**Kick-off: lightning and surge protector for the supply entry**

Our switchboard customers fit a type 1/2 surge protector where the mains enters a building. They want a single-pole unit for a DIN rail, wired from line to neutral or earth. We plan 30,000 a year.

**Electrical**
- 240 V nominal, 264 V continuous, 50 Hz. It sits ahead of the meter, so it may draw no standing current.
- Lightning current 50 kA, 10/350 µs. Protection level 2.5 kV or less.
- It must interrupt the mains current that follows a surge, on a supply of 50 kA fault current behind a 500 A fuse.
- No flame or glowing gas may reach the board.
- The supply may also be looped through the terminals at up to 125 A.

**Fit**
- IEC 60715 rail, 35 x 7.5 x 1 mm. The unit must not slide down a vertical rail under its own weight.
- Two modules wide (36 mm), at most 75 mm above the rail's face and 110 mm long, connector included. Its front passes through a 46 mm cover window.
- Two connections at each end, for stripped wire of 2.5 to 35 mm², solid or flexible. They also take comb busbars with forks 12 mm wide and 2 mm thick, slotted 6 mm, at 17.8 mm pitch. Fitters' drivers are set to 4.5 Nm.

**Service**
- With the supply off, the worn part is renewed by hand, without tools or rewiring, at a pull of 40 to 130 N. A surge must not throw it out. A spare for another voltage must not go in.
- Overheating must show at the front and on a changeover contact for 250 V AC, 1 A. The contact must also report a missing spare.

**Environment:** indoors, -40 to 80 °C, IP20 when wired, overvoltage category III, pollution degree 2.

**Cost:** works cost of €45 or less, complete.

**Design reasoning**

## What a supply entry asks

Three loads set the design:

- **Surge.** 50 kA at 10/350 µs carries about 25 As, with a specific energy of 0.625 MJ/Ω.
- **Mains afterwards.** The arc must need more than the mains peak, 264 x 1.414 = 373 V, or the current goes on.
- **The fitter.** 4.5 Nm on an M5 screw gives 4.5 / (0.2 x 0.005) = 4.5 kN.

## Choices that fix the layout

| Question | Chosen | Alternative | Why it loses |
|---|---|---|---|
| Protective element | triggered spark gap | varistor alone | 25 As at about 1 kV is 25 kJ. At 300 J/cm³ that fills some 80 cm³, the whole plug, and it leaks current ahead of the meter |
| Gap length | 12 mm, ignited | about 0.5 mm, self-firing at 2.5 kV | its arc needs only some 40 V |
| Two terminals per end | side by side | one behind the other | each takes 13.5 mm of length: 95.2 + 27 = 122 mm, over 110 |
| Comb forks | under the wire screw's head | screws of their own | four more screws and threads, against the cost target |
| Holding the plug | contact friction | latch | more parts and cost; friction has to prove itself under surge, and its estimated slip says it can't alone |

## Firing below 2.5 kV, stopping above 373 V

The arc burns from a tungsten-copper tip through a 5 mm acetal channel to a nozzle with a 4 mm bore. At an estimated 30 V/mm plus 25 V at the electrodes, 12 mm needs 385 V. That is only 3% over the mains peak.

A gap this long will not fire by itself. A trigger plate therefore lies 0.1 mm from the nozzle, behind polyimide film. A gas tube in series with a varistor feeds it and blocks standing current. A second varistor between trigger and neutral supplies the voltage that flashes over the film's edge.

Tungsten-copper is dear, so only the arc faces use it. The tip is a 2.5 mm thick hexagon brazed to a headed copper stem.

## Keeping the gas in

An open gap would blow into the board, so a screwed steel casing encloses this one. I estimate a peak of 25 MPa, still to be tested. The casing's thinnest wall, 2.35 mm at the thread relief, then sees 25 x 11.15 / 2.35 = 119 MPa, and the cap's 1.8 mm neck 25 x 8.5 / 1.8 = 118 MPa. The cap's flat end, 2.6 mm thick, sees more: as a clamped disc, 0.75 x 25 x 8.5² / 2.6² = 200 MPa.

The nozzle blows into a cooling room in the cap. Cooled gas creeps along the thread between two 1 mm holes and leaves toward the base. Two O-rings, squeezed from 2 to 1.55 mm (22%), keep it off the line's insulation.

Casing and cap are at neutral. From the live stem head to the casing, the surface path is 4.3 + 1.6 + 0.3 = 6.2 mm round the insulator's nose and 4.2 + 1.4 = 5.6 mm between the two seals. The 27 mm casing lies lengthwise, 2.7 mm off centre, which leaves room for the fault flag beside it.

## One screw for wire and comb

The screw draws a steel cage upward and presses the wire under a copper tongue. Its head bears on a copper saddle, where a fork also goes. The saddle's feet press on both ends of the tongue, so current leaves the wire two ways: 125 / (2 x 37.8) = 1.7 A/mm² in the tongue.

The tongue is 8.4 x 4.5 mm. As a simple beam on the feet it sees 4,500 / 2 x 3.6 = 8,100 Nmm, or 8,100 / (8.4 x 4.5² / 6) = 286 MPa, below the hardened yield of copper-chromium-zirconium. At 2.8 mm, like the rest of the bar, it would see 740 MPa and take a set. Only the tongues are thicker, as the sockets have no room to rise. The screw's tip stands 0.2 mm above the tongue and backs it if overloaded; with a 2 mm fork under the head, that gap grows to 2.2 mm and the backing is lost.

## A plug held by its contacts

The narrowest surge section is the blade, 11 x 1.5 mm. One impulse warms it by 0.625e6 x 1.8e-8 / ((16.5e-6)² x 3.45e6) = 12 K. The socket fingers, 17.2 mm² a pair in less conductive beryllium copper, get warmer.

Two beryllium copper jaws grip each blade at about 110 N each. Over four faces at a friction of 0.25, the plug pulls out at 110 N. A coding pin reaches 1.4 mm deeper than the blades, so a wrong plug stops early.

## Showing heat, reporting absence

A phosphor bronze link carries the trigger branch and is held by solder that melts at 138 °C, 58 K above the hottest surroundings. A sprung flag pushes up under it. When the solder lets go, the flag turns 13° and lifts the link about 2.7 mm where it pushes. At the window it moves 22.8 x sin 13° = 5.1 mm, more than the 4.4 mm opening. The flag's slope and lower step then fill the window, but the model's flag is green all over, so both must be printed red. A shelf on the neutral blade brings the gap's heat to the trigger board, whose copper must carry it about 5 mm on to the same joint.

The healthy flag holds down a pin that presses a microswitch. If the flag trips or the plug is pulled, the pin rises 1.5 mm.

## Staying put on the rail

A fixed hook takes one lip and a sprung slider the other. The catch slopes 1 in 5, so the spring's 8 N becomes about 8 / (0.2 + 2 x 0.2) = 13 N of clamping.

## Materials and processes

| Pieces | Material | Process and what it asks |
|---|---|---|
| Shell, bottom insert, sensing pin | PBT-GF30 V0 | injection moulding; 0.5° draft, side openings along slides |
| Hood, carrier, flag, coding pin, casing cover | PA6-GF30 V0 | injection moulding |
| Window | clear PC V0 | injection moulding, heat-staked |
| Insulator, chamber sleeve, trigger bush | PPS-GF40 | injection moulding |
| Chamber liner | acetal | injection moulding |
| Current bars, saddles | CuCr1Zr, tinned | progressive die, bars from stepped strip; saddle holes drilled after bending |
| Blades; socket leaves | copper, beryllium copper; silvered | progressive die |
| Cages, rail slider | steel DC01 | progressive die; cages tapped and case-hardened |
| Trigger electrode; thermal link | stainless steel; phosphor bronze | progressive die |
| Ignition film | polyimide | die cutting |
| Terminal screws; stem; trigger contact | 23MnB4; CuCr1Zr; brass | cold heading; little waste |
| Casing, cap | steel C45, nickel-plated | turning from bar; thread reliefs |
| Tip, nozzle | tungsten-copper | pressing, sintering, infiltration, grinding; plain shapes |
| Springs; boards | stainless steel; FR4 | coiling; etching and soldering |

Bought in: low-temperature FKM O-rings, rivets, blade screw and conical washer, microswitch, pin header, plug-on connector, and the varistors and gas tube, which are not modelled.

## Order of assembly

1. Braze tip to stem and nozzle into cap.
2. Load the casing from its open end: insulator, then electrode. Fit cover and line blade from outside and tighten the blade screw while a socket holds the tip's hexagon.
3. Add the stem seal and the loaded chamber sleeve, then screw the cap down on the neutral blade. Fit the trigger lead and solder the board.
4. Lower the gap into the carrier, add flag and spring, and snap on the hood.
5. Rivet the sockets to the bars; add cages, saddles and screws.
6. Fit slider, remote board, sensing pin and bars in the insert. Snap on the shell, then push in connector and plug.

## Check against the brief

| Target | Verdict |
|---|---|
| 36 mm wide, 75 mm above rail, 110 mm long | met: 35.6, 67.0 and 95.2 mm (98.2 with the slider pulled) |
| 46 mm cover window | met for the front: 44.3 mm above the shoulders |
| Renewed by hand, without tools or rewiring | met, also with the board's cover on: the plug's guide ribs and the fins above them are 45.4 mm across and pass the 46 mm window. Ribs of 46.2 mm would catch under it |
| No standing current | to be tested; gap and gas tube both block it |
| 50 kA impulse, 2.5 kV level | to be tested; I expect about 2.0 kV |
| Interrupting mains current, 50 kA fault current, 500 A fuse | missed: the 3% arc voltage margin is too thin to rely on, and is the main risk. An arc that stays lit could burst the casing, so the channel must be 2 mm longer: 14 x 30 + 25 = 445 V, 19% over the peak. Cap and gas path have to be laid out anew for it, and the whole then tested. The model below still lacks every change this table asks for, and each must be made before release |
| No flame or glowing gas | to be tested; the longer channel takes 2 mm of the cooling room's 6.7 mm. The nozzle's back then stands 0.7 mm short of the cap's neck, too little for the 1 mm gas inlet on the thread, and the cap's thread holds over 2.4 mm instead of 4.4 mm |
| 125 A through | temperature rise to be tested |
| 2.5 to 35 mm² | missed at the top: the mouth is 9 x 8.7 mm, so the thickest flexible 35 mm², about 9.2 mm across, must be shaped. At the bottom the cage shuts to 2.4 mm², a thin margin, and a solid 2.5 mm² wire, 1.78 mm across, can just slip beneath a fully raised cage. The mouth must grow to 9.5 x 9.5 mm and shut to 0.2 mm, or 9.5 x 0.2 = 1.9 mm², which costs 0.8 mm of height for the mouth and 0.9 mm for the cage's travel. Only 0.1 mm is free above the raised screws, so the shell's sloping corners must move out by 2 mm. The raised apron then leaves 2.7 mm beneath it and can't reach lower, as the remote contact's pins run close below, so a spring leaf under each cage must rise with it and bar the way, to be tested with the thinnest wire |
| Comb forks | met: slot 12.6 mm wide, with 2.2 mm above the saddle |
| 4.5 Nm | missed by sum: the tongue stays below its yield, at 286 MPa, but as simple beams the saddle's 1.8 mm top sees 2,250 x 3.4 / (10.1 x 1.8² / 6) = 1,400 MPa and the cage's 2 mm floor, notched to 7.3 mm beside its apron, 2,250 x 2.32 / (7.3 x 2² / 6) = 1,070 MPa. Stiff corners may halve that, which is still too much. Both need thicker metal and the height for it, the cage also a stronger steel; then tongue, saddle and cage are to be tested |
| Pull of 40 to 130 N | 110 N by sum; to be tested |
| Not thrown out by a surge | missed: I estimate a slip of 0.5 mm in 5.3 mm of engagement. This is the price of having no latch. Some ten slips could free the plug, so it needs one, released by hand. Its place, its release and the surge force that it must hold have to be worked out |
| Wrong voltage barred | met: a wrong pin lands with the blades still 1.4 mm above the pocket's floor |
| Overheating shown, contact rated 250 V, 1 A | travel met, but the tripped flag shows green until its slope and step are printed; melting to be tested, and the sprung solder's creep at 80 °C. Wear without heat is not shown, and a shorted gap is left to the fuse |
| Not sliding on the rail | to be tested: about 5 N of friction against 4 N of weight |
| -40 to 80 °C, IP20, insulation | to be tested; the O-rings are a low-temperature FKM, as the plain grade stiffens in the cold, and IP20 holds with the plug in and every terminal wired |
| €45 | not costed, so parts and labour have still to be summed; served by the shared terminal screw, small tungsten-copper faces, and headed and stamped metal; the latch, thicker tongues, saddles and cages, and spring leaves add to it |

design.py (build123d, millimetres) builds the pieces and their assembly, and ends with product, the parts list, where each made piece names the folder of its shop programs. Its other words: bodies: what moves as one, the first standing still; joins: how the copies of a body hold; joints: a tree, each at 0 in the pose drawn; holds_by: the pair that keeps a setting, or hand, or load; stops: copies that meet at the end of a range; couples: gears, screws, belts and cables; followers: pushed along until they touch; springs: their two ends; order: each copy with the way it comes from, and how far; show: about six seconds of the product at work; stands: false if it is held, hung or bolted down; mounted: what a wall, door or bench holds; comes_out: pulls right out; prop: only held or worked on; bends: pressed aside as the other moves; yearly: how many are made in a year; spec: the ratings, loads, sizes and flows of such a product; turn: leaves its place by turning; tools: tool points with their payload. Part 1 of 2:

FILE: design.py
"""Pluggable single-pole type 1/2 surge arrester for a DIN rail: line at -x, neutral or earth at +x."""
from math import copysign, cos, radians, sin

from build123d import *


CUT = Mode.SUBTRACT
SIDES = (-1, 1)
DRAFT = 0.5
WALL, BLEND = 1.2, 0.25

# Rail IEC 60715 TH35-7.5, and the foot that fits it
RAIL_W, RAIL_TROUGH, RAIL_H, RAIL_T = 35, 27, 7.5, 1
RECESS_X, HOOK_X, FOOT_Z, BELLY_Z = 17.75, 15.5, 2, 4.9
CATCH_Z, WEDGE = 6.9, 0.2  # the catch rises 1 in 5 under the rail's lip and draws the other lip onto the hook's slope
HOOK = [(-HOOK_X, FOOT_Z), (-HOOK_X, 5.4), (-16.4, 6.1), (-RECESS_X, 6.6), (-RECESS_X, RAIL_H)]

# Base: two modules to DIN 43880
MODULE = 17.8
END_X, SHOULDER_Z = 45, 51.9
POCKET_X, POCKET_Z = 22.3, 22.3
SEAM_Z = 15.5
ROOM_X, ROOM_Y, INSERT_Y = 42.8, 16.6, 16.4
TRAY_Y, FLOOR_Z, CEILING_Z = 15.4, RAIL_H + WALL, POCKET_Z - WALL
BASE_SNAPS = [(0, 4.5, 11.8), *[(s * 25.4, 3.5, 11.8) for s in SIDES], *[(s * 42.1, 1.7, 10.9) for s in SIDES]]  # x, width, sill
SNAP_H, BARB_Y, BARB_PLAY = 2.6, 16.9, 0.15
MARKER_AT, MARKER_W = (41.8, 48.7), 6.3  # channel for clip-in markers
LABELS = [(-34.1, 8, 9.5, 7.6, 1.4), (34.6, 5.8, 14.2, 3, 1.45)]  # x, z, width, height, radius
FORK_SLOT_W, FORK_SLOT_Z = 12.6, (38, 43.1)  # takes a comb fork 12 x 2; its upper edge lies under the overhang
GUIDE_Y, GUIDE_W, GUIDE_X, GUIDE_Z = MODULE / 2, 2.4, 22.7, 27  # off-centre ribs on the plug, which pass a 46 window; grooves in the pocket

# Terminals for 2.5 to 35 mm2
TERMINAL_X, WELL_D = 34.5, 6.8
TERMINALS = [(sx * TERMINAL_X, sy * MODULE / 2) for sx in SIDES for sy in SIDES]
WIRE_Z, OPENING, CAGE_TRAVEL = 13, 8.7, 8.4
CAGE_T, CAGE_W, CAGE_L, CAGE_H = 2, 9, 9, 13.5  # width and height inside
CAGE_R, CAGE_FLOOR_R, CAGE_GUIDE = 1, 1, CAGE_W / 2 + CAGE_T + 0.05
CAGE_LIP_L = 8  # the upper lip rises between the saddle's bends, so that the cage shuts on the thinnest wire
APRON_W, APRON_Z, APRON_ROOT = 5.8, 6.4, 3  # shuts the entry under the rising cage
APRON_X = TERMINAL_X + APRON_ROOT + CAGE_R
SINK_X = (APRON_X - 1.1, APRON_X + CAGE_T + 1.1)  # outside of the closed pocket that it sinks into
BAR_T, BAR_R, TONGUE_W, WEB_X, BRIDGE_Z, BAR_PLAY = 2.8, 2.3, 8.4, 24.8, 14.4, 0.15
TONGUE_T = 4.5  # stepped strip: thick only where the screws load it
BAR_Z, BAR_TOP = FLOOR_Z + 0.4, WIRE_Z + OPENING + TONGUE_T
BRIDGE_X = TERMINAL_X - CAGE_L / 2 - 0.45
SADDLE_T, SADDLE_R, SADDLE_W, SADDLE_H = 1.8, 1.45, MODULE + 13, 14.7
SADDLE_X = TERMINAL_X - BRIDGE_X + SADDLE_T
TONGUE_X = TERMINAL_X + SADDLE_X
M5, M5_PITCH, M5_CLEAR = 5, 0.8, 5.3
HEAD_D, HEAD_H, NECK_D, NECK_L = 9.5, 3.5, 4.48, 1
SCREW_L = SADDLE_H - 0.2  # its tip backs an overloaded tongue
CROSS_L, CROSS_W, CROSS_CORE, CROSS_DEPTH = 6, 1.2, 2.1, 2.2  # for PZ2 or a 5.5 blade; straight walls
SCREW_LIFT = 2 * CAGE_T + 0.2  # lets the screw run out of the open cage before its head can jack the shell off
WELL_Z = BAR_TOP + SADDLE_H + HEAD_H + SCREW_LIFT

# Plug contacts
BLADE_X, BLADE_Y, BLADE_W, BLADE_T, BLADE_TIP_Z = 15.75, -6.8, 11, 1.5, 13.2
SOCKET_T, SOCKET_R, FINGERS, FINGER_SLIT = 1, 2, 4, 0.8
FINGER_PITCH = (BLADE_W + FINGER_SLIT) / FINGERS
FINGER_SLITS = [(k - FINGERS / 2) * FINGER_PITCH for k in range(1, FINGERS)]
FOOT_X, RIVET_X, RIVET_D, RIVET_HOLE, RIVET_HEAD = 2.8, 7.3, 3, 3.1, (5.25, 1.8)
RIVET_GRIP = BAR_T + 2 * SOCKET_T

# Rail slider
SLIDER_T, SLIDER_R, SLIDER_Z, SLIDER_Y, SLIDER_TRAVEL = 1, 0.5, 0.9, 7.2, 3
PLATE_X = (22.3, 41.5)
LOOP_X, LOOP_W, EYE_X, EYE = 46, 10.8, 43.1, (2.7, 7)
LIP_X, LIP_Y, LIP_Z, SLIT, HEEL_Z = (27, 33), 3.8, 3.9, 1.2, 5
LEDGE_Y, OVERRUN, RAMP_Z = 4.9, 1.2, 1.2  # without a rail the slider runs on by the overrun, and its ramp starts at the recess's edge
TAB_W, TAB_X, SPRING_END_X, SPRING_Z = 4, 21.2, 36, 4.7

# Plug
PLUG_X, GRIP_X, HOOD_Z = 22.15, 21.1, 23.2
ROOF = [(-25, 69.9), (-11.4, 73.4), (-1.1, 74.5), (1.6, 71.7), (11.8, 70.6), (25, 66.9)]
EAVES_Z = {-1: 69.2, 1: 66.3}
GRIP_RIBS, RIB_Z, RIB_PITCH = {-1: 6, 1: 5}, 54.3, 2.5
PLUG_SNAPS, PLUG_SNAP_W, PLUG_SNAP_Z, PLUG_BARB_Y = (-12.8, 0, 12.8), 5, (28.1, 30.3), 17.2
WINDOW_X, WINDOW, WINDOW_Z, LEDGE_T = -4, (4.4, 7), 73.1, 0.9
HOOD_ROOM = (20.95, 16.65)
DECK_Z, RIM_Z, RIM_Y, UPRIGHT_Y = 23.8, 32, (15.1, 16.5), (11, 12.5)
KEY_AT, KEY, KEY_H, SPIGOT_D, SPIGOT_L = (10.8, 8.6), 4, 3, 1.6, 1
KEY_L = POCKET_Z - BLADE_TIP_Z + 1.4  # a wrong key lands before the blades reach the pocket floor

# Spark gap, measured along x
# The arc burns in an acetal channel and blows through the neutral nozzle into the cap's cooling room. Casing and cap are neutral.
GAP_Y, GAP_Z = -2.7, 37.8
CHAMBER_D, LINER_D, LINER_L, LINER_PLAY = 5, 12, 10.9, 0.5
TIP_AF, TIP_T, STEM_HEAD_D, STEM_HEAD_T, STEM_D = 10, 2.5, 16.8, 2, 8
WASHER_D, WASHER_T = 11, 1.2  # DIN 6796, pressed flat
NOZZLE_D, NOZZLE_BORE, NOZZLE_T, BOSS_D, BOSS_H = 18.5, 4, 3, 17, 0.6
IGNITION_D, FILM_D, FILM_T = 7, 17.6, 0.1  # the ignition edge lies 1 behind the channel's wall
TRIGGER_AF, TRIGGER_T, TRIGGER_TAB_R, TRIGGER_TAB = 13.4, 0.5, 7.4, (3.4, 5.9)
CASING_D, BORE_D, PORT_D, CASING_FLOOR, INSULATOR_T = 27, 20, 13.5, 2.5, 1.5
COVER_D, COVER_L, HUB_D = 25, 5.4, 10
CAP_THREAD, CAP_PITCH, CAP_MINOR, RELIEF_D, CAP_NECK_D, RELIEF_W, EDGE = 22, 1, 20.9, 22.3, 20.6, 2, 0.5
COOLER_D, COOLER_END, CAP_END = 17, 17, 19.6
BLEED_D, BLEED_IN, BLEED_OUT = 1, 11, 13.6  # cooled gas creeps along the thread between these holes and leaves toward the base
SPANNER_D, SPANNER_R, SPANNER_DEPTH, SPANNER_HOLES = 2.5, 11.2, 2, 4
RING_D, RING_CORD, RING_ROOM, GLAND = 16, 2, 1.55, (-3, -0.5)
STEM_END = BLADE_X - BLADE_T / 2
CASING_END = 1.8 - STEM_END
BORE_END = CASING_END + CASING_FLOOR
CUP_FLOOR = BORE_END + INSULATOR_T
TIP_AT = CUP_FLOOR + STEM_HEAD_T
TRIGGER_AT = TIP_AT + TIP_T + LINER_PLAY + LINER_L
FILM_AT = TRIGGER_AT + TRIGGER_T
NOZZLE_AT = FILM_AT + FILM_T
CAP_RIM, RELIEF = NOZZLE_AT + BOSS_H, NOZZLE_AT - 0.8
STEM_L = STEM_END + TIP_AT

# Trigger board, its link and its lead into the gap
BOARD_X, BOARD_Y, BOARD_Z, BOARD_T = 19, (-15.5, 10.8), 55, 1.6
BOARD_TOP = BOARD_Z + BOARD_T
BLADE_TAB_Y, BLADE_TAB_W, TAB_HOLE = -11.5, 2.4, 3.1
SHELF_Y, SHELF_L, SHELF_R = (-4.5, 2), 7.5, 1.2
LEAF_W, LEAF_R, LEG_W, LEG_L, LEG_HOLE = 3, 0.6, 2.2, 1.5, 2.4
LINK_T, LINK_AT, LINK_L, LINK_RIB_L = 0.2, (-13, 8.4), 30, 13
CONTACT_AT, CONTACT_D, CONTACT_HEAD, CONTACT_HOLE = (2.5, GAP_Y), 1.5, (3, 0.8), 1.8
CONTACT_Z = GAP_Z + TRIGGER_TAB_R + TRIGGER_T
BUSH_NOSE, BUSH_THREAD, BUSH_AF, BUSH_L = 3.6, (1.5, 5.3), 5.5, 7.8

# Flag and remote contact
# The link's solder feels the first varistor and, through the neutral blade's shelf, the gap. The backup fuse parts a shorted gap from the mains.
# Wear that makes no heat does not trip the flag
PIVOT_X, PIVOT_Z, JOURNAL_D, TRIP = -6.4, 48, 3, 13
FLAG_Y, FINGER_X, TAIL_Z = (12.7, 14.7), 6.4, 24.5
FLAG_SPRING_Y, FLAG_SPRING_Z, STOP_X = 14.1, (37, 47.5), 3.6
PIN_Y, PIN_W, PIN_TRAVEL, PIN_SPRING_Z = 13.8, 2, 1.5, (11.2, 16.2)
PIN_STEM, PIN_CUP = 9, 2.3
REMOTE_Y, REMOTE_T, REMOTE_PITCH, PIN_HOLE = 7.6, 0.8, 5.08, 1.3
HEADER_X, HEADER_DROP, MOUTH_X, MOUTH_Z, TUNNEL_Z = -35, 3.95, -SINK_X[1], 11.05, (3.8, 10.15)
SWITCH_AT, SWITCH, SWITCH_TRAVEL = (-2, 6.5), (12.8, 5.8, 6.5), 1.1  # it switches at 0.5 and bottoms at 1.3
POST_AT, POST_HOLE = (9.5, 6.5), 2.2
REMOTE_TOP = FLOOR_Z + REMOTE_T

# Coil springs: wire, outside diameter, fitted length
SLIDER_SPRING = (0.6, 4.5, SPRING_END_X - TAB_X)
FLAG_SPRING = (0.3, 3, FLAG_SPRING_Z[1] - FLAG_SPRING_Z[0])
PIN_SPRING = (0.25, 2.6, PIN_SPRING_Z[1] - PIN_SPRING_Z[0])

# Middle lines of the bent strips, each in the plane of its bends
_c, _t = (CAGE_W + CAGE_T) / 2, CAGE_T / 2
CAGE_LINE = [(_c, CAGE_H + 3 * _t + 0.04), (-_c, CAGE_H + 3 * _t + 0.04), (-_c, -_t), (_c, -_t), (_c, CAGE_H + _t), (CAGE_R - CAGE_W / 2, CAGE_H + _t)]
CAGE_RADII = [CAGE_R, CAGE_FLOOR_R, CAGE_FLOOR_R, CAGE_R]
APRON_LINE = [(0, -_t), (APRON_X - TERMINAL_X + _t, -_t), (APRON_X - TERMINAL_X + _t, APRON_Z - WIRE_Z)]
_s = SADDLE_X - SADDLE_T / 2
SADDLE_LINE = [(-_s, 0), (-_s, SADDLE_H - SADDLE_T / 2), (_s, SADDLE_H - SADDLE_T / 2), (_s, 0)]
BAR_LINE = [(FOOT_X, BAR_Z + BAR_T / 2), (WEB_X, BAR_Z + BAR_T / 2), (WEB_X, BAR_TOP - TONGUE_T + BAR_T / 2),
            (TONGUE_X, BAR_TOP - TONGUE_T + BAR_T / 2)]
_tail = FOOT_X - BLADE_X  # the two jaws are drawn 0.4 closer than the blade is thick, and each presses it with about 110 N
SOCKET_LINE, SOCKET_ROOT = [(_tail, SOCKET_T / 2), (3.6, SOCKET_T / 2), (0.7, 6.8), (1.9, 8.8)], -0.5
JAW_LINE, JAW_ROOT = [(_tail, 1.5 * SOCKET_T), (-1.9, 1.5 * SOCKET_T), (-1, 7.1), (-2, 8.8)], -4.4
_y, _z = SLIDER_Y - SLIDER_T / 2, SLIDER_Z + SLIDER_T / 2
SLIDER_LINE = [(-_y, CATCH_Z), (-_y, _z), (_y, _z), (_y, CATCH_Z)]
TAB_LINE = [(TAB_X - SLIDER_T / 2, CATCH_Z), (TAB_X - SLIDER_T / 2, _z), (LIP_X[0], _z)]
LINK_LINE = [(0, -BOARD_T - 0.4), (0, LINK_T / 2), (LINK_L, LINK_T / 2)]
LINK_RIB_LINE = [(0, LINK_T / 2), (2.3, LINK_T / 2), (2.3, 2.2)]
SHELF_LINE = [(BOARD_Z - 5, BLADE_T / 2), (BOARD_Z - BLADE_T / 2, BLADE_T / 2), (BOARD_Z - BLADE_T / 2, -SHELF_L)]
_r = TRIGGER_TAB_R + TRIGGER_T / 2
TRIGGER_LINE = [(-_r + 1, TRIGGER_T / 2), (_r, TRIGGER_T / 2), (_r, -TRIGGER_TAB[1])]


def drafted(sketch, length, taper=DRAFT, mode=Mode.ADD):
    """A sketch extruded along its normal, narrowing by the draft angle."""
    plane = Plane(sketch.face())
    solid = Solid.extrude(sketch.face(), plane.z_dir * length)
    walls = [f for f in solid.faces() if abs(f.normal_at().dot(plane.z_dir)) < 0.5]
    add(solid.draft(walls, plane, taper) if taper else solid, mode=mode)


def block(x, y, z, along=2, taper=DRAFT, mode=Mode.ADD):
    """A box between limits, drafted from the first limit to the second on the axis `along`."""
    spans = (x, y, z)
    start, end = spans[along]
    origin = [start if k == along else sum(span) / 2 for k, span in enumerate(spans)]
    u, v = spans[(along + 1) % 3], spans[(along + 2) % 3]
    axes = [Vector(1, 0, 0), Vector(0, 1, 0), Vector(0, 0, 1)]
    with BuildSketch(Plane(origin, x_dir=axes[(along + 1) % 3], z_dir=axes[along] * (end - start))) as root:
        Rectangle(abs(u[1] - u[0]), abs(v[1] - v[0]))
    drafted(root.sketch, abs(end - start), taper, mode)


def box(x, y, z, mode=Mode.ADD):
    block(x, y, z, taper=0, mode=mode)


def peg(start, way, d, length, taper=DRAFT, mode=Mode.ADD):
    with BuildSketch(Plane(start, z_dir=way)) as root:
        Circle(d / 2)
    drafted(root.sketch, length, taper, mode)


def around(middle, size):
    return middle - size / 2, middle + size / 2


def both(half):
    return -half, half


def mirrored(points):
    return [(-x, z) for x, z in reversed(points)]


def outline(points, mode=Mode.ADD):
    """A polygon that faces up, whichever way round its points run."""
    area = sum(a[0] * b[1] - b[0] * a[1] for a, b in zip(points, points[1:] + points[:1]))
    Polygon(*(points if area > 0 else points[::-1]), align=None, mode=mode)


def prism_y(points, y, mode=Mode.ADD):
    """An outline in x and z, between two values of y."""
    with BuildSketch(Plane.XZ.offset(-y[0])) as side:
        outline(points)
    extrude(side.sketch, y[0] - y[1], mode=mode)


def prism_x(points, x, mode=Mode.ADD):
    """An outline in y and z, between two values of x."""
    with BuildSketch(Plane.YZ.offset(x[0])) as side:
        outline(points)
    extrude(side.sketch, x[1] - x[0], mode=mode)


def strip(line, thickness, radius, width, plane=Plane.XZ):
    """A bent strip along its middle line, with one inside radius or one for each bend."""
    radii = radius if isinstance(radius, list) else [radius] * (len(line) - 2)
    with BuildSketch(plane) as side:
        with BuildLine():
            FilletPolyline(*line, radius=[r + thickness / 2 for r in radii])
        trace(line_width=thickness)
    extrude(side.sketch, width / 2, both=True)


def turned(points):
    """A piece revolved about z from its half section."""
    with BuildPart() as piece:
        with BuildSketch(Plane.XZ):
            outline(points)
        revolve(axis=Axis.Z)
    return piece.part


def ring(outside, bore, length):
    return turned([(bore / 2, 0), (outside / 2, 0), (outside / 2, length), (bore / 2, length)])


def base_profile():
    """The side view that shell and insert share."""
    heel = [(34.2, FOOT_Z), (42, 3), (END_X, 8.2)]
    end = [(END_X, 37), (END_X - 0.9, 37.8), (END_X - 0.9, 42.3), (END_X, 43.1), (END_X, 46.9)]
    tower = [*heel, *end, (40, SHOULDER_Z), (23.4, SHOULDER_Z), (POCKET_X + 0.25, 46.6), (POCKET_X, POCKET_Z)]
    with BuildSketch() as side:
        with Locations((0, 24.5)):  # the belly that dips into the rail
            Circle(20.5)
        outline([(-RECESS_X, BELLY_Z), (RECESS_X, BELLY_Z), (RECESS_X, FLOOR_Z), (-RECESS_X, FLOOR_Z)], Mode.INTERSECT)
        outline([(RECESS_X, RAIL_H), (RECESS_X + 0.06, FOOT_Z), *tower, *mirrored(tower), *HOOK])
        with Locations(*[(s * 22.3, 55.3) for s in SIDES]):  # finger scoops
            Circle(6.1, mode=CUT)
        fillet([v for v in side.vertices() if abs(v.X) > 40 and v.Y < 10], 2)
        fillet([v for v in side.vertices() if abs(v.X) < 30 and (v.Y > 49 or v.Y < 3)], 0.5)
    return Plane.XZ * side.sketch


def wire_entries():
    """Cuts four funnels, each partly in the shell and partly in the insert."""
    with BuildPart(mode=Mode.PRIVATE) as funnel:
        throat = (CAGE_W / 2, WIRE_Z, WIRE_Z + OPENING, 1.9)  # its straight length keeps a finger off the tongue
        for x, half, low, high, corner in ((ROOM_X - 0.2, *throat), (ROOM_X + 0.6, *throat), (END_X + 0.05, 5.85, 12.4, 24.3, 0.5)):
            edge = [(half - corner, low), (half, low + corner), (half, high)]
            with BuildSketch(Plane.YZ.offset(x)):
                outline(edge + mirrored(edge))
        loft(ruled=True)
    add([Location((0, y, 0), (0, 0, 0 if x > 0 else 180)) * funnel.part for x, y in TERMINALS], mode=CUT)


def shell_room():
    """The inside of the shell, before its ribs."""
    wall_x = POCKET_X + WALL - 0.05
    half = [(50, 0), (50, SEAM_Z), (ROOM_X, SEAM_Z), (ROOM_X - 0.3, 45), (37, SHOULDER_Z - 1.4), (28.1, SHOULDER_Z - 1.4),
            (26, 48.6), (wall_x + 0.75, 47.9), (wall_x + 0.25, 46), (wall_x, CEILING_Z + 0.6), (wall_x - 0.4, CEILING_Z)]
    with BuildPart() as room:
        block(both(55), both(ROOM_Y), (0, SHOULDER_Z))
        prism_y(half + mirrored(half), both(MODULE), Mode.INTERSECT)
    return room.part


def make_shell():
    with BuildPart() as hollow:
        add(shell_room())
        for x, y in TERMINALS:  # wells, narrower than the screw heads that they keep captive
            peg((x, y, SHOULDER_Z), (0, 0, -1), WELL_D + 2 * WALL, SHOULDER_Z - WELL_Z, mode=CUT)
        for s in SIDES:
            for wall, edge, low in ((POCKET_X, TERMINAL_X - HEAD_D / 2 - 0.3, SADDLE_H), (POCKET_X, TERMINAL_X - SADDLE_X, BAR_PLAY),
                                    (END_X, TERMINAL_X + SADDLE_X, BAR_PLAY)):  # ribs over and beside the saddle
                for y in (0, *both(MODULE / 2)):
                    block((s * wall, s * edge), around(y, 1.5), (SHOULDER_Z, BAR_TOP + low), mode=CUT)
            block((s * 23, s * 44), both(0.8), (SHOULDER_Z, BAR_TOP + SADDLE_H + BAR_PLAY), mode=CUT)  # holds saddle and bar down
            block(around(s * RIVET_X, WALL), around(BLADE_Y, 6), (CEILING_Z, BAR_Z + RIVET_GRIP + RIVET_HEAD[1] + BAR_PLAY), mode=CUT)
            block((s * POCKET_X, s * (GUIDE_X + 0.4 + WALL)), around(GUIDE_Y, GUIDE_W + 3), (SHOULDER_Z, GUIDE_Z - 1.5), mode=CUT)
            block(around(s * POCKET_X, WALL), around(REMOTE_Y, 14), (CEILING_Z, REMOTE_TOP + 0.3), mode=CUT)  # keeps strands from the remote board
            for x in around(s * TERMINAL_X, 6):  # outer cage guides
                for side in SIDES:
                    block(around(x, 1.6), (side * (MODULE / 2 + CAGE_GUIDE), side * MODULE), (SHOULDER_Z, SEAM_Z), mode=CUT)
            block(around(PIVOT_X + s * (PIN_W / 2 + 0.65), 1), (PIN_Y - 5, PIN_Y - 2), (CEILING_Z, PIN_SPRING_Z[1] + 0.5), mode=CUT)
        block(around(POST_AT[0], 5), around(POST_AT[1], 2.3), (CEILING_Z, REMOTE_TOP + 0.3), mode=CUT)  # locates the remote board
        peg((*POST_AT, REMOTE_TOP + 0.3), (0, 0, -1), POST_HOLE - 0.2, 1.3, taper=5, mode=CUT)
    with BuildPart() as shell:
        extrude(base_profile(), MODULE, both=True)
        fillet([e for e in shell.edges() if abs(e.center().Y) > 1 and e.center().Z > FLOOR_Z], BLEND)
        add(hollow.part, mode=CUT)
        wire_entries()
        for x, y in TERMINALS:
            sx, sy = x / TERMINAL_X, 2 * y / MODULE
            peg((x, y, SHOULDER_Z), (0, 0, -1), WELL_D, SHOULDER_Z - WELL_Z, mode=CUT)
            box((x + sx * SADDLE_X, sx * END_X), around(y, FORK_SLOT_W), FORK_SLOT_Z, CUT)
            chamfer_face = Plane((sx * MARKER_AT[0], sy * MODULE, MARKER_AT[1]), x_dir=(sx, 0, 1), z_dir=(0, -sy, 0))
            for depth, u, width in ((0.05, 0, MARKER_W), *[(0.85, s * (MARKER_W - 1.8) / 2, 1.8) for s in SIDES]):
                with BuildSketch(chamfer_face, mode=Mode.PRIVATE) as channel, Locations((2 - depth, u)):
                    Rectangle(4, width)
                drafted(channel.sketch, MODULE, mode=CUT)
        for s in SIDES:
            for x, width, sill in BASE_SNAPS:
                box(around(x, width), (s * 16, s * MODULE), (sill, sill + SNAP_H), CUT)
            box(around(s * BLADE_X, BLADE_T + 0.8), around(BLADE_Y, BLADE_W + 0.4), (POCKET_Z, CEILING_Z), CUT)
            block((s * GRIP_X, s * (GUIDE_X + 0.4)), around(GUIDE_Y, GUIDE_W + 0.7), (SHOULDER_Z, GUIDE_Z - 0.3), mode=CUT)
        box(around(PIVOT_X, PIN_W + 0.3), around(PIN_Y, PIN_W + 0.3), (POCKET_Z, CEILING_Z), CUT)
        box(around(KEY_AT[0], KEY + 0.8), around(KEY_AT[1] + KEY / 4, KEY / 2 + 0.8), (POCKET_Z, CEILING_Z), CUT)
        with BuildSketch(Plane.XZ.offset(MODULE)):
            for x, z, width, height, radius in LABELS:
                with Locations((x, z)):
                    RectangleRounded(width, height, radius)
        extrude(amount=-0.2, mode=CUT)
    return shell.part


def make_insert():
    top, track = SEAM_Z - 0.2, SLIDER_Y - SLIDER_T - 0.15
    wall_x, rest, sink_z = RECESS_X + WALL, WIRE_Z - CAGE_T, APRON_Z - 1.1
    spine, tunnel_end = (-1.1, 0.3), CAGE_L / 2 - TERMINAL_X
    with BuildPart() as insert:
        extrude(base_profile(), INSERT_Y, both=True)
        split(bisect_by=Plane.XY.offset(top), keep=Keep.BOTTOM)
        # Tray with seats for bars and cages
        block(both(ROOM_X), both(TRAY_Y + 0.05), (top, FLOOR_Z), mode=CUT)
        prism_y([(-11.1, FLOOR_Z), (-5.8, 6.1), (5.8, 6.1), (11.1, FLOOR_Z)], both(TRAY_Y - 0.1), CUT)
        block(both(WEB_X - BAR_T / 2 - 0.15), spine, (RAIL_H, CEILING_Z))
        prism_y([(-8.8, RAIL_H), (-5.8, 6), (5.8, 6), (8.8, RAIL_H)], spine)
        for s in SIDES:
            block((s * 22, s * (ROOM_X + 0.5)), spine, (RAIL_H, BRIDGE_Z - BAR_PLAY))
            block((s * (BRIDGE_X - SADDLE_T), s * (BRIDGE_X - 0.2)), (-4, spine[1]), (RAIL_H, BAR_TOP - TONGUE_T - 0.1))  # takes the driver's push
            box((s * 12, s * 22), around(BLADE_Y, BLADE_W + 1), (FLOOR_Z, BAR_Z))
            for x in around(s * 17, 7):  # keep foot and socket in line
                block(around(x, 1.5), (-TRAY_Y - 0.5, BLADE_Y - BLADE_W / 2 - 0.2), (FLOOR_Z, BAR_Z + RIVET_GRIP))
            block(around(s * TERMINAL_X, 4), spine, (RAIL_H, BAR_TOP + 3))
            for x in around(s * TERMINAL_X, 4):  # inner cage guides
                block(around(x, 1.4), both(MODULE / 2 - CAGE_GUIDE - 0.1), (FLOOR_Z, BAR_TOP + 3))
        block(around(0, WALL), (-TRAY_Y - 0.5, 0), (BELLY_Z + 1, CEILING_Z - 0.1))  # parts line from neutral
        for x, y in TERMINALS:
            box((copysign(31, x), copysign(APRON_X, x)), around(y, WALL), (FLOOR_Z, rest))
        # Tunnel for the remote board, whose side the shell covers, and the sensing pin's guide with a cup for its spring
        box((-ROOM_X - 0.5, tunnel_end + 0.2), (0, INSERT_Y), (FLOOR_Z, rest))
        box((-ROOM_X - 0.5, MOUTH_X + 0.8), (0, INSERT_Y), (rest, MOUTH_Z + 1))
        block((tunnel_end - 0.1, -wall_x), (spine[1], TRAY_Y - 0.1), (rest, TUNNEL_Z[0]), mode=CUT)
        block((-SINK_X[0], tunnel_end + 0.5), (INSERT_Y, spine[1]), TUNNEL_Z, along=1, mode=CUT)
        block((MOUTH_X, 0.3 - SINK_X[0]), (spine[1], TRAY_Y - 0.2), (TUNNEL_Z[0] + 0.15, TUNNEL_Z[1] - 0.15), along=0, mode=CUT)
        block((-END_X, MOUTH_X), around(REMOTE_Y, 15.6), (0, MOUTH_Z), along=0, mode=CUT)
        block(around(PIVOT_X, 4.8), (PIN_Y - 2.4, INSERT_Y - 0.2), (6.1, PIN_SPRING_Z[0] + PIN_CUP))
        peg((PIVOT_X, PIN_Y, PIN_SPRING_Z[0] + PIN_CUP), (0, 0, -1), PIN_SPRING[1] + 0.3, PIN_CUP, mode=CUT)
        peg((PIVOT_X, PIN_Y, PIN_SPRING_Z[0]), (0, 0, -1), 1.9, PIN_STEM - PIN_SPRING[2] + 0.2, mode=CUT)  # its floor spares the switch
        # Underside: the hook's throat, drafted toward both sides, and the slider's track
        with BuildSketch(Plane.XZ.offset(-INSERT_Y), mode=Mode.PRIVATE) as throat:
            outline([*HOOK, (-14.5, RAIL_H), (-14.5, FOOT_Z)])
            offset(amount=0.16, kind=Kind.INTERSECTION)
        for face in (throat.sketch.face(), -(Pos(0, -2 * INSERT_Y) * throat.sketch.face())):
            drafted(face, INSERT_Y, mode=CUT)
        block((-41, -wall_x), (-TRAY_Y + 0.1, spine[0]), (FOOT_Z, RAIL_H), mode=CUT)
        box((30, 41), both(track + 1), (FOOT_Z, 4))
        for s in SIDES:
            block((wall_x, 41.2), (s * track, s * 20), (FOOT_Z, RAIL_H), mode=CUT)
            block((15, wall_x + 1), (s * track, s * (SLIDER_Y + 0.4)), (FOOT_Z, CATCH_Z + 0.3), mode=CUT)
            block((SINK_X[0], END_X + 1), (s * track, s * (SLIDER_Y + 0.4)), (FOOT_Z, sink_z), mode=CUT)
            box((LIP_X[0] - OVERRUN, LIP_X[1] + SLIDER_TRAVEL), (s * (LIP_Y - 0.3), s * SLIDER_Y), (LIP_Z - 0.05, RAIL_H), CUT)  # the lip swings in here
            box((LIP_X[0] - OVERRUN, END_X), (s * LEDGE_Y, s * SLIDER_Y), (FOOT_Z, LIP_Z + 0.1), CUT)  # takes the horn that it is folded over
        block((wall_x, SPRING_END_X + 0.03), both(SLIDER_SPRING[1] / 2 + 0.25), (FOOT_Z, RAIL_H - 0.3), mode=CUT)
        block((SPRING_END_X + 1.5, 41), both(3), (FOOT_Z, RAIL_H - 0.3), mode=CUT)
        for x, y in TERMINALS:  # closed pockets for the aprons
            s, inner, outer = x / TERMINAL_X, APRON_X - 0.25, APRON_X + CAGE_T + 0.25
            box((s * SINK_X[0], s * SINK_X[1]), around(y, APRON_W + 2.4), (sink_z, rest if x < 0 < y else FLOOR_Z))
            block((s * inner, s * outer), around(y, APRON_W + 0.7), (WIRE_Z, APRON_Z - 0.2), mode=CUT)
            prism_y([(s * (inner - 0.6), rest), (s * APRON_X, rest), (s * APRON_X, rest - 0.85)], around(y, APRON_W + 0.6), CUT)
        wire_entries()
        box((END_X - 1.2, END_X), (-2.4, 0), (9.8, 13.5), CUT)
        for s in SIDES:
            for x, width, sill in BASE_SNAPS:
                barb = [(INSERT_Y, BARB_PLAY), (BARB_Y, BARB_PLAY), (BARB_Y, 0.8), (INSERT_Y, SNAP_H - BARB_PLAY)]
                prism_x([(s * y, sill + z) for y, z in barb], around(x, width - 0.4))
    return insert.part


def make_neutral_bar():
    with BuildPart() as bar:
        strip(BAR_LINE, BAR_T, BAR_R, MODULE + TONGUE_W)
        box((TERMINAL_X - SADDLE_X, TONGUE_X), both((MODULE + TONGUE_W) / 2), (BAR_TOP - TONGUE_T + BAR_T / 2, BAR_TOP))
        box((BRIDGE_X, END_X), both((MODULE - TONGUE_W) / 2), (0, BAR_TOP), CUT)
        for s in SIDES:
            box((0, END_X), (BLADE_Y + s * BLADE_W / 2, s * MODULE), (0, BRIDGE_Z), CUT)
        with Locations((RIVET_X, BLADE_Y)):
            Hole(RIVET_HOLE / 2)
    return bar.part


def make_line_bar():
    return mirror(make_neutral_bar(), Plane.YZ)


def jaw(line, root):
    """One side of a socket: a foot that is riveted to the bar, and fingers that each bear on the blade."""
    with BuildPart() as piece:
        strip(line, SOCKET_T, SOCKET_R, BLADE_W)
        for y in FINGER_SLITS:
            box((root, BLADE_W), around(y, FINGER_SLIT), (0, BLADE_W), CUT)
        with Locations((RIVET_X - BLADE_X, 0)):
            Hole(RIVET_HOLE / 2)
    return piece.part


def make_socket():
    return jaw(SOCKET_LINE, SOCKET_ROOT)


def make_socket_jaw():
    return jaw(JAW_LINE, JAW_ROOT)


def make_rivet():
    r, h = RIVET_HEAD[0] / 2, RIVET_HEAD[1]
    with BuildPart() as rivet:
        with Locations((0, 0, (h**2 - r**2) / (2 * h))):
            Sphere((h**2 + r**2) / (2 * h))
        split(bisect_by=Plane.XY)
        mirror(about=Plane.XY.offset(-RIVET_GRIP / 2))
        peg((0, 0, 0), (0, 0, -1), RIVET_D, RIVET_GRIP, taper=0)
    return rivet.part


CAGE_NOTCH = (APRON_ROOT - 0.2, CAGE_FLOOR_R + 0.5)  # frees the apron's bend: edge, height


def make_cage():
    wall, lap = -CAGE_W / 2, CAGE_H + CAGE_T + 0.02
    with BuildPart() as cage:
        strip(CAGE_LINE, CAGE_T, CAGE_RADII, CAGE_L)
        for s in SIDES:
            prism_y([(wall, lap), (CAGE_W, lap), (CAGE_W, lap + 3), (wall - 3, lap + 3)], (s * CAGE_LIP_L / 2, s * CAGE_L), CUT)
        box(both(CAGE_W), (CAGE_NOTCH[0], CAGE_L), (-CAGE_T, CAGE_NOTCH[1]), CUT)
        strip(APRON_LINE, CAGE_T, CAGE_R, APRON_W, Plane.YZ)
        peg((0, 0, CAGE_H / 2), (0, 0, 1), M5, CAGE_H, taper=0, mode=CUT)
    return cage.part


def make_saddle():
    """A copper channel over both terminals of one end. It seats the forks, and as the screws press its legs on both ends
    of each tongue, it shares the through current with the bar: two ways of 37.8 mm2 along each tongue."""
    with BuildPart() as saddle:
        strip(SADDLE_LINE, SADDLE_T, SADDLE_R, SADDLE_W)
        with GridLocations(0, MODULE, 1, 2):
            Hole(M5_CLEAR / 2)
    return saddle.part


HEAD_SECTION = [(HEAD_D / 2, 0), (HEAD_D / 2, HEAD_H - EDGE), (HEAD_D / 2 - EDGE, HEAD_H), (0, HEAD_H)]


def make_terminal_screw():
    with BuildPart() as screw:
        add(turned([(0, -SCREW_L), (M5 / 2 - 0.5, -SCREW_L), (M5 / 2, 0.5 - SCREW_L), (M5 / 2, -NECK_L), (NECK_D / 2, -NECK_L),
                    (NECK_D / 2, 0), *HEAD_SECTION]))
        with BuildSketch(Plane.XY.offset(HEAD_H)):
            Rectangle(CROSS_L, CROSS_W)
            Rectangle(CROSS_W, CROSS_L)
            RegularPolygon(CROSS_CORE, 4)
        extrude(amount=-CROSS_DEPTH, mode=CUT)
    return screw.part


FLANGE_Z = SLIDER_Z + SLIDER_T + SLIDER_R
NOSE_Z = RAIL_H - RAIL_T - WEDGE * (RAIL_W / 2 - HOOK_X)
NOSE = [(PLATE_X[0], FLANGE_Z), (RECESS_X + OVERRUN, RAMP_Z), (HOOK_X, NOSE_Z - 0.4), (HOOK_X, NOSE_Z),
        (HOOK_X + (CATCH_Z - NOSE_Z) / WEDGE, CATCH_Z), (PLATE_X[0], CATCH_Z)]


def make_slider(folded=True):
    """A channel whose flanges end in the catch; their lips are folded into the track after fitting."""
    y, lip = SLIDER_Y - SLIDER_T / 2, LIP_Z + SLIDER_T / 2
    with BuildPart() as slider:
        strip(SLIDER_LINE, SLIDER_T, SLIDER_R, PLATE_X[1] - PLATE_X[0], Plane.YZ.offset(sum(PLATE_X) / 2))
        strip(TAB_LINE, SLIDER_T, SLIDER_R, TAB_W)
        with BuildSketch(Plane.XY.offset(SLIDER_Z)):
            with Locations((LOOP_X - 5, 0)):
                RectangleRounded(10, LOOP_W, 1.5)
            with Locations((EYE_X, 0)):
                RectangleRounded(*EYE, 0.5, mode=CUT)
        extrude(amount=SLIDER_T)
        for s in SIDES:
            flange = around(s * y, SLIDER_T)
            prism_y(NOSE, flange)
            box((LIP_X[0] - SLIT, LIP_X[1] + SLIT), flange, (LIP_Z - 1, CATCH_Z), CUT)
            box((LIP_X[1], LOOP_X), flange, (HEEL_Z, CATCH_Z), CUT)
            if folded:
                strip([(s * y, FLANGE_Z), (s * y, lip), (s * LIP_Y, lip)], SLIDER_T, SLIDER_R, LIP_X[1] - LIP_X[0], Plane.YZ.offset(sum(LIP_X) / 2))
            else:
                box(LIP_X, flange, (FLANGE_Z, CATCH_Z))
    return slider.part


def make_spring(wire, outside, length):  # drawn as the room that its coils fill
    return ring(outside, outside - 2 * wire, length)


HEADER_PINS = [(HEADER_X, REMOTE_Y + k * REMOTE_PITCH) for k in (-1, 0, 1)]
SWITCH_PINS = [(SWITCH_AT[0] + k * REMOTE_PITCH, SWITCH_AT[1]) for k in (-1, 0, 1)]


def make_remote_board():
    near, far = around(REMOTE_Y, 13.6)
    with BuildPart() as board:
        with BuildSketch() as plan:
            outline([(0.2 - SINK_X[0], near), (13, near), (13, PIN_Y - 2.6), (-24, PIN_Y - 2.6), (-27, far), (0.2 - SINK_X[0], far)])
            fillet(plan.vertices(), 1)
            with Locations(POST_AT):
                Circle(POST_HOLE / 2, mode=CUT)
            with Locations(*SWITCH_PINS):
                Circle(PIN_HOLE / 2, mode=CUT)
        extrude(amount=REMOTE_T)
    return board.part


def make_switch():
    with BuildPart() as switch:
        box(around(0, SWITCH[0]), around(0, SWITCH[1]), (0, SWITCH[2]))
        box(around(PIVOT_X - SWITCH_AT[0], 1.3), around(0, 3), (SWITCH[2] - 2.5, SWITCH[2]), CUT)
        for x, _ in SWITCH_PINS:
            peg((x - SWITCH_AT[0], 0, 0), (0, 0, -1), 1.1, REMOTE_T + 1.2, taper=0)  # cropped at the solder joint
    return switch.part


def make_plunger():
    with BuildPart() as plunger:
        box(around(0, 1.2), around(0, 2.9), (-3, 0))
    return plunger.part


def make_header():  # soldered flat under the board
    x = HEADER_X - MOUTH_X
    with BuildPart() as header:
        box((x - 2.1, x - 0.8), around(0, 13), (-HEADER_DROP - 0.7, -1))
        for _, y in HEADER_PINS:
            strip([(-3.7, -HEADER_DROP), (x, -HEADER_DROP), (x, -0.4), (x - 1.6, -0.4)], 0.8, 0.2, 0.8, Plane.XZ.offset(REMOTE_Y - y))
    return header.part


def make_connector():
    with BuildPart() as connector:
        prism_y([(0, -5.8), (-1, -5.8), (-1, -7.8), (-7.6, -7.8), (-7.6, 0.2), (-7.2, 2.2), (0, 2.2)], around(0, 3 * REMOTE_PITCH))
        for _, y in HEADER_PINS:
            box((-4, 0), around(y - REMOTE_Y, 0.74), around(-HEADER_DROP, 0.74), CUT)
            box((-7.6, -0.8), around(y - REMOTE_Y, 3), (-3.1, -0.4), CUT)
            peg((-5.4, y - REMOTE_Y, 2.2), (0, 0, -1), 2.4, 2, taper=0, mode=CUT)
    return connector.part


def make_sensing_pin():
    top, collar = TAIL_Z - PIN_SPRING_Z[1], CEILING_Z - PIN_TRAVEL - PIN_SPRING_Z[1]
    reach = SWITCH_AT[1] - PIN_Y - 1.2
    with BuildPart() as pin:
        box(around(0, PIN_W), around(0, PIN_W), (0, top))
        fillet(pin.edges().filter_by(Axis.Y).group_by(Axis.Z)[-1], 0.9)
        for s in SIDES:  # lead-ins for shell and carrier
            prism_x([(s * PIN_W / 2, top - 1), (s * PIN_W / 2, top), (s * PIN_W / 4, top)], both(PIN_W), CUT)
        prism_x([(reach, 0), (1.4, 0), (1.4, collar), (-2.5, collar), (reach, 1.4)], around(0, PIN_W))
        peg((0, 0, 0), (0, 0, -1), 1.6, PIN_STEM, taper=0)
        chamfer(pin.edges().sort_by(Axis.Z)[0], 0.3)
    return pin.part


def under_roof(drop):
    """All that lies under the hood's stepped top, lowered by `drop`."""
    points = [(x - 0.4 * drop, z - drop) for x, z in ROOF]
    with BuildSketch(Plane.XZ) as side:
        with BuildLine():
            ThreePointArc(*points[:3])
            Line(*points[2:4])
            ThreePointArc(*points[3:])
            Polyline(points[-1], (points[-1][0], 0), (points[0][0], 0), points[0])
        make_face()
    return side.sketch


def hood_room():
    """The inside of the hood, before its ribs."""
    with BuildPart() as room:
        block(both(HOOD_ROOM[0]), both(HOOD_ROOM[1]), (HOOD_Z, 47))
        block(both(GRIP_X - 1), both(HOOD_ROOM[1]), (HOOD_Z, 80))
        extrude(under_roof(1.9), MODULE, both=True, mode=Mode.INTERSECT)
    return room.part


def make_hood():
    def end(s):
        fin = [(GRIP_X, 50.1), (GUIDE_X, 50.3), (GUIDE_X, 51.2), (GRIP_X, 52.2)]
        eaves = [(GRIP_X, EAVES_Z[s]), (PLUG_X, EAVES_Z[s]), (PLUG_X, 80)]
        return [(s * x, z) for x, z in [(PLUG_X, HOOD_Z), (PLUG_X, 48.2), (GRIP_X, 48.7), *fin, *eaves]]

    with BuildPart() as hollow:
        add(hood_room())
        for s in SIDES:  # ribs that push the blades home
            block((s * (STEM_END - 0.5), s * PLUG_X), around(BLADE_TAB_Y + 3.5, 1.3), (73, BOARD_TOP + 0.3), mode=CUT)
        box(around(WINDOW_X, 3.6), around(0, WINDOW[1] + 1.4), (WINDOW_Z, WINDOW_Z - LEDGE_T), CUT)  # flat for the window's stakes
    with BuildPart() as hood:
        prism_y(end(1) + end(-1)[::-1], both(MODULE))
        extrude(under_roof(0), MODULE, both=True, mode=Mode.INTERSECT)
        across = [e for e in hood.edges().filter_by(Axis.Y) if e.center().Z > HOOD_Z + 1]
        fillet([e for e in across if abs(abs(e.center().X) - GRIP_X) > 0.1], 0.4)
        fillet([e for e in hood.edges() if abs(e.center().Y) > 1], BLEND)
        add(hollow.part, mode=CUT)
        groove = under_roof(1.6) - under_roof(3.4)
        for s in SIDES:
            extrude(Pos(0, s * MODULE) * groove, 0.5, both=True, mode=CUT)
            guide = [(0.3, GUIDE_Z), (GUIDE_W / 2, GUIDE_Z + 2.5), (GUIDE_W / 2, 47.5)]
            prism_x([(GUIDE_Y + y, z) for y, z in guide + mirrored(guide)], (s * PLUG_X, s * GUIDE_X))
            for k in range(GRIP_RIBS[s]):
                rib = [(0, -0.55), (0.5, -0.2), (0.5, 0.2), (0, 0.55)]
                prism_y([(s * (GRIP_X + x), RIB_Z + k * RIB_PITCH + z) for x, z in rib], both(16.8))
            for x in PLUG_SNAPS:
                box(around(x, PLUG_SNAP_W), (s * 16, s * MODULE), PLUG_SNAP_Z, CUT)
        with BuildSketch(Plane((WINDOW_X, 0, WINDOW_Z))):
            RectangleRounded(*WINDOW, 0.4)
        extrude(amount=3, mode=CUT)
        box(around(WINDOW_X, WINDOW[0]), around(0, WINDOW[1] - 1), (WINDOW_Z, WINDOW_Z - 1.5), CUT)
    return hood.part


def make_window(staked=True):
    leg, head, head_t = WINDOW[1] / 2 - 1.8, 1.9, 0.4
    with BuildPart() as window:
        with BuildSketch():
            RectangleRounded(WINDOW[0] - 0.2, WINDOW[1] - 0.2, 0.4)
        extrude(amount=3)
        extrude(Pos(-WINDOW_X, 0, -WINDOW_Z) * under_roof(0), MODULE, both=True, mode=Mode.INTERSECT)
        for s in SIDES:  # legs, heat-staked under the roof
            box(both(1.5), (s * leg, s * (leg + WALL)), (0, -LEDGE_T - head_t * (1 if staked else head / WALL)))
            if staked:
                box(both(1.5), (s * leg, s * (leg + head)), (-LEDGE_T, -LEDGE_T - head_t))
    return window.part


def make_carrier():
    rim_x, back = HOOD_ROOM[0] - 0.15, (UPRIGHT_Y[1] - 0.5, 16.2)
    with BuildPart() as carrier:
        box(both(PLUG_X), both(MODULE), (POCKET_Z, HOOD_Z))
        fillet(carrier.edges().filter_by(Axis.Y).group_by(Axis.Z)[0], 0.5)
        # Deck, cradle, rim and the upright that parts the flag from the gap
        box(both(rim_x), both(RIM_Y[1]), (HOOD_Z, DECK_Z))
        for s in SIDES:
            block(around(s * 5, 1.3), (-RIM_Y[1] + 0.5, UPRIGHT_Y[0] + 0.5), (DECK_Z, RIM_Z))
            block((s * (rim_x - 1), s * rim_x), (-RIM_Y[1], UPRIGHT_Y[1]), (DECK_Z, RIM_Z))
        peg((CASING_END, GAP_Y, GAP_Z), (1, 0, 0), CASING_D + 0.3, STEM_END - CASING_END, taper=0, mode=CUT)
        block(both(rim_x), (-RIM_Y[0], -RIM_Y[1]), (DECK_Z, RIM_Z))
        block(both(rim_x - 0.5), UPRIGHT_Y, (DECK_Z, RIM_Z))
        block(both(rim_x - 1.1), UPRIGHT_Y, (DECK_Z, PIVOT_Z + 4))
        for s in SIDES:
            box(around(s * BLADE_X, BLADE_T + 0.4), around(BLADE_Y, BLADE_W + 0.2), (DECK_Z, POCKET_Z), CUT)
        box(around(PIVOT_X, PIN_W + 0.8), around(PIN_Y, PIN_W + 0.6), (DECK_Z, POCKET_Z), CUT)
        box(around(KEY_AT[0], KEY + 2 * WALL), (KEY_AT[1] - KEY / 2 - WALL, UPRIGHT_Y[0] + 0.5), (DECK_Z, POCKET_Z + KEY_H + SPIGOT_L))
        box(around(KEY_AT[0], KEY + 0.2), around(KEY_AT[1], KEY + 0.2), (POCKET_Z, POCKET_Z + KEY_H), CUT)
        peg((*KEY_AT, POCKET_Z + KEY_H), (0, 0, 1), SPIGOT_D + 0.2, SPIGOT_L, taper=0, mode=CUT)
        # Journal, back stop and spring pocket, whose wall stops the tripped flag
        peg((PIVOT_X, back[0], PIVOT_Z), (0, 1, 0), JOURNAL_D, back[1] - back[0], taper=0)
        block((PIVOT_X - 3.5, PIVOT_X - 2), back, (34, 37), along=1)
        for x in (STOP_X + 0.55, 2 * FINGER_X - STOP_X - 0.55):
            block(around(x, 1.1), back, (RIM_Z + 0.5, FLAG_SPRING_Z[1] - 3), along=1)
        block((STOP_X + 0.5, 2 * FINGER_X - STOP_X - 0.5), back, (FLAG_SPRING_Z[0] - WALL, FLAG_SPRING_Z[0] + 0.02), along=1)
        sill = PLUG_SNAP_Z[0] + BARB_PLAY
        for x in PLUG_SNAPS:
            block(around(x, PLUG_SNAP_W - 0.5), RIM_Y, (DECK_Z, RIM_Z))
            for s in SIDES:  # barbs, each with a lead-in rib
                box(around(x, PLUG_SNAP_W - 0.7), (s * 16, s * PLUG_BARB_Y), (sill, sill + 1.1))
                prism_x([(s * 16, sill + 1.1), (s * PLUG_BARB_Y, sill + 1.1), (s * 16.4, sill + 2.2), (s * 16, sill + 2.2)], around(x, 1))
    return carrier.part

def make_coding_pin(staked=True):  # the square goes in four ways, one for each voltage
    head_d, head_t = 2.8, 0.5
    with BuildPart() as pin:
        box(around(0, KEY), around(0, KEY), (0, KEY_H))
        chamfer(pin.edges().group_by(Axis.Z)[-1], 0.3)
        block(around(0, KEY), (0, KEY / 2), (0, -KEY_L))
        chamfer(pin.edges().group_by(Axis.Z)[0], 0.3)
        peg((0, 0, KEY_H), (0, 0, 1), SPIGOT_D, SPIGOT_L, taper=0)
        across = head_d if staked else SPIGOT_D
        peg((0, 0, KEY_H + SPIGOT_L), (0, 0, 1), across, head_t * (head_d / across) ** 2, taper=0)
    return pin.part


def make_flag():
    """A lever about its journal: display pad above, finger and spring to the right, cam tail below."""
    arm, finger, seat, tail = FINGER_X - PIVOT_X, BOARD_TOP - 1 - PIVOT_Z, FLAG_SPRING_Z[1] - PIVOT_Z, TAIL_Z - PIVOT_Z
    toe = (STOP_X - PIVOT_X - 14 * sin(radians(TRIP))) / cos(radians(TRIP))
    pad = [(-2, 22.8), (5.5, 22.8), (7.9, 20.4), (9.8, 20.4), (9.8, 19.1), (7.4, 19.1), (5, 21.5), (-2, 21.5)]
    with BuildPart() as flag:
        prism_y([(-2, -19), (-3.9, tail + 2.6), (-3.9, tail + 1.8), (-1.8, tail), (2, tail), (2, -14.8), (toe, -14), (toe, -12.5),
                 (2.5, -7), (2.5, -3), (arm - 3, seat), (arm + 2, seat), (arm + 2, 2), (arm + 1.3, finger + 1.3), (arm - 1.3, finger + 1.3),
                 (arm - 3, 3), (3, 3), (4.5, 17), pad[4], *pad[3::-1]], FLAG_Y)
        with BuildSketch(Plane.XZ.offset(-FLAG_Y[0]), mode=Mode.PRIVATE) as display:
            outline(pad)
        drafted(display.sketch, FLAG_Y[0] + WINDOW[1] / 2 + 0.5)
        peg((arm, FLAG_Y[0], finger), (0, -1, 0), 2.06, FLAG_Y[0] - LINK_AT[1] + 0.8)
        peg((arm, LINK_AT[1] - 0.8, finger), (0, -1, 0), 2.06, 1, taper=25)  # leads the finger under the link
        box(around(arm, 1.4), (FLAG_SPRING_Y - 0.7, FLAG_Y[1]), (seat, seat - 1.5))
        peg((0, FLAG_Y[0], -13), (0, 1, 0), 2, 3.6)  # runs on the hood and keeps the tail over the sensing pin
        peg((0, FLAG_Y[0], 0), (0, 1, 0), 6, 3.5, taper=0)
        peg((0, FLAG_Y[0], 0), (0, 1, 0), JOURNAL_D + 0.2, 3.5, taper=0, mode=CUT)
    return flag.part


def blade_outline(back):
    """A flat blade from its tip up the `back` edge, over the tab and down the front; x and y are the product's y and z."""
    (near, far), (left, right), front = around(BLADE_Y, BLADE_W), around(BLADE_TAB_Y, BLADE_TAB_W), 0.3 - RIM_Y[0]
    return [(far - 1.2, BLADE_TIP_Z), (far, BLADE_TIP_Z + 1.5), (far, DECK_Z), *back,
            (right, BOARD_Z), (right, BOARD_TOP + 1.2), (left, BOARD_TOP + 1.2), (left, BOARD_Z), (front, BOARD_Z),
            (front, DECK_Z), (near, DECK_Z), (near, BLADE_TIP_Z + 1.5), (near + 1.2, BLADE_TIP_Z)]


BLADE_OUTLINE = blade_outline([(GAP_Y + 6.5, DECK_Z), (GAP_Y + 6.5, BOARD_Z)])
_front, _back = around(GAP_Y, CASING_D)
_crest = GAP_Z + CASING_D / 2
LUG_OUTLINE = blade_outline([(GAP_Y + 5.5, DECK_Z), (_back, GAP_Z - 6), (_back, GAP_Z + 6.5), (GAP_Y + 6.5, _crest),
                             (SHELF_Y[0] - 1.6, _crest), (SHELF_Y[0] - 1.6, BOARD_Z)])
LUG_OUTLINE[-4:-4] = [(_front, GAP_Z + 6), (_front, GAP_Z - 2.3), (0.3 - RIM_Y[0], RIM_Z)]


def make_blade():
    with BuildPart() as blade:
        with BuildSketch() as flat:
            outline(BLADE_OUTLINE)
            columns = flat.vertices().group_by(Axis.X)
            fillet(columns[0] + columns[-1], BLADE_T / 2)
            with Locations((GAP_Y, GAP_Z)):
                Circle(M5_CLEAR / 2, mode=CUT)
        extrude(amount=BLADE_T)
    return blade.part


LUG_HOLE = CAP_THREAD + 0.2


def make_neutral_blade():
    """A ring lug that the cap clamps on the casing; its shelf leads the gap's heat under the fusible joint's copper."""
    with BuildPart() as blade:
        with BuildSketch():
            outline(LUG_OUTLINE)
            with Locations((GAP_Y, GAP_Z)):
                Circle(LUG_HOLE / 2, mode=CUT)
        extrude(amount=BLADE_T)
        strip(SHELF_LINE, BLADE_T, SHELF_R, SHELF_Y[1] - SHELF_Y[0], Plane.YZ.offset(sum(SHELF_Y) / 2))
    return blade.part
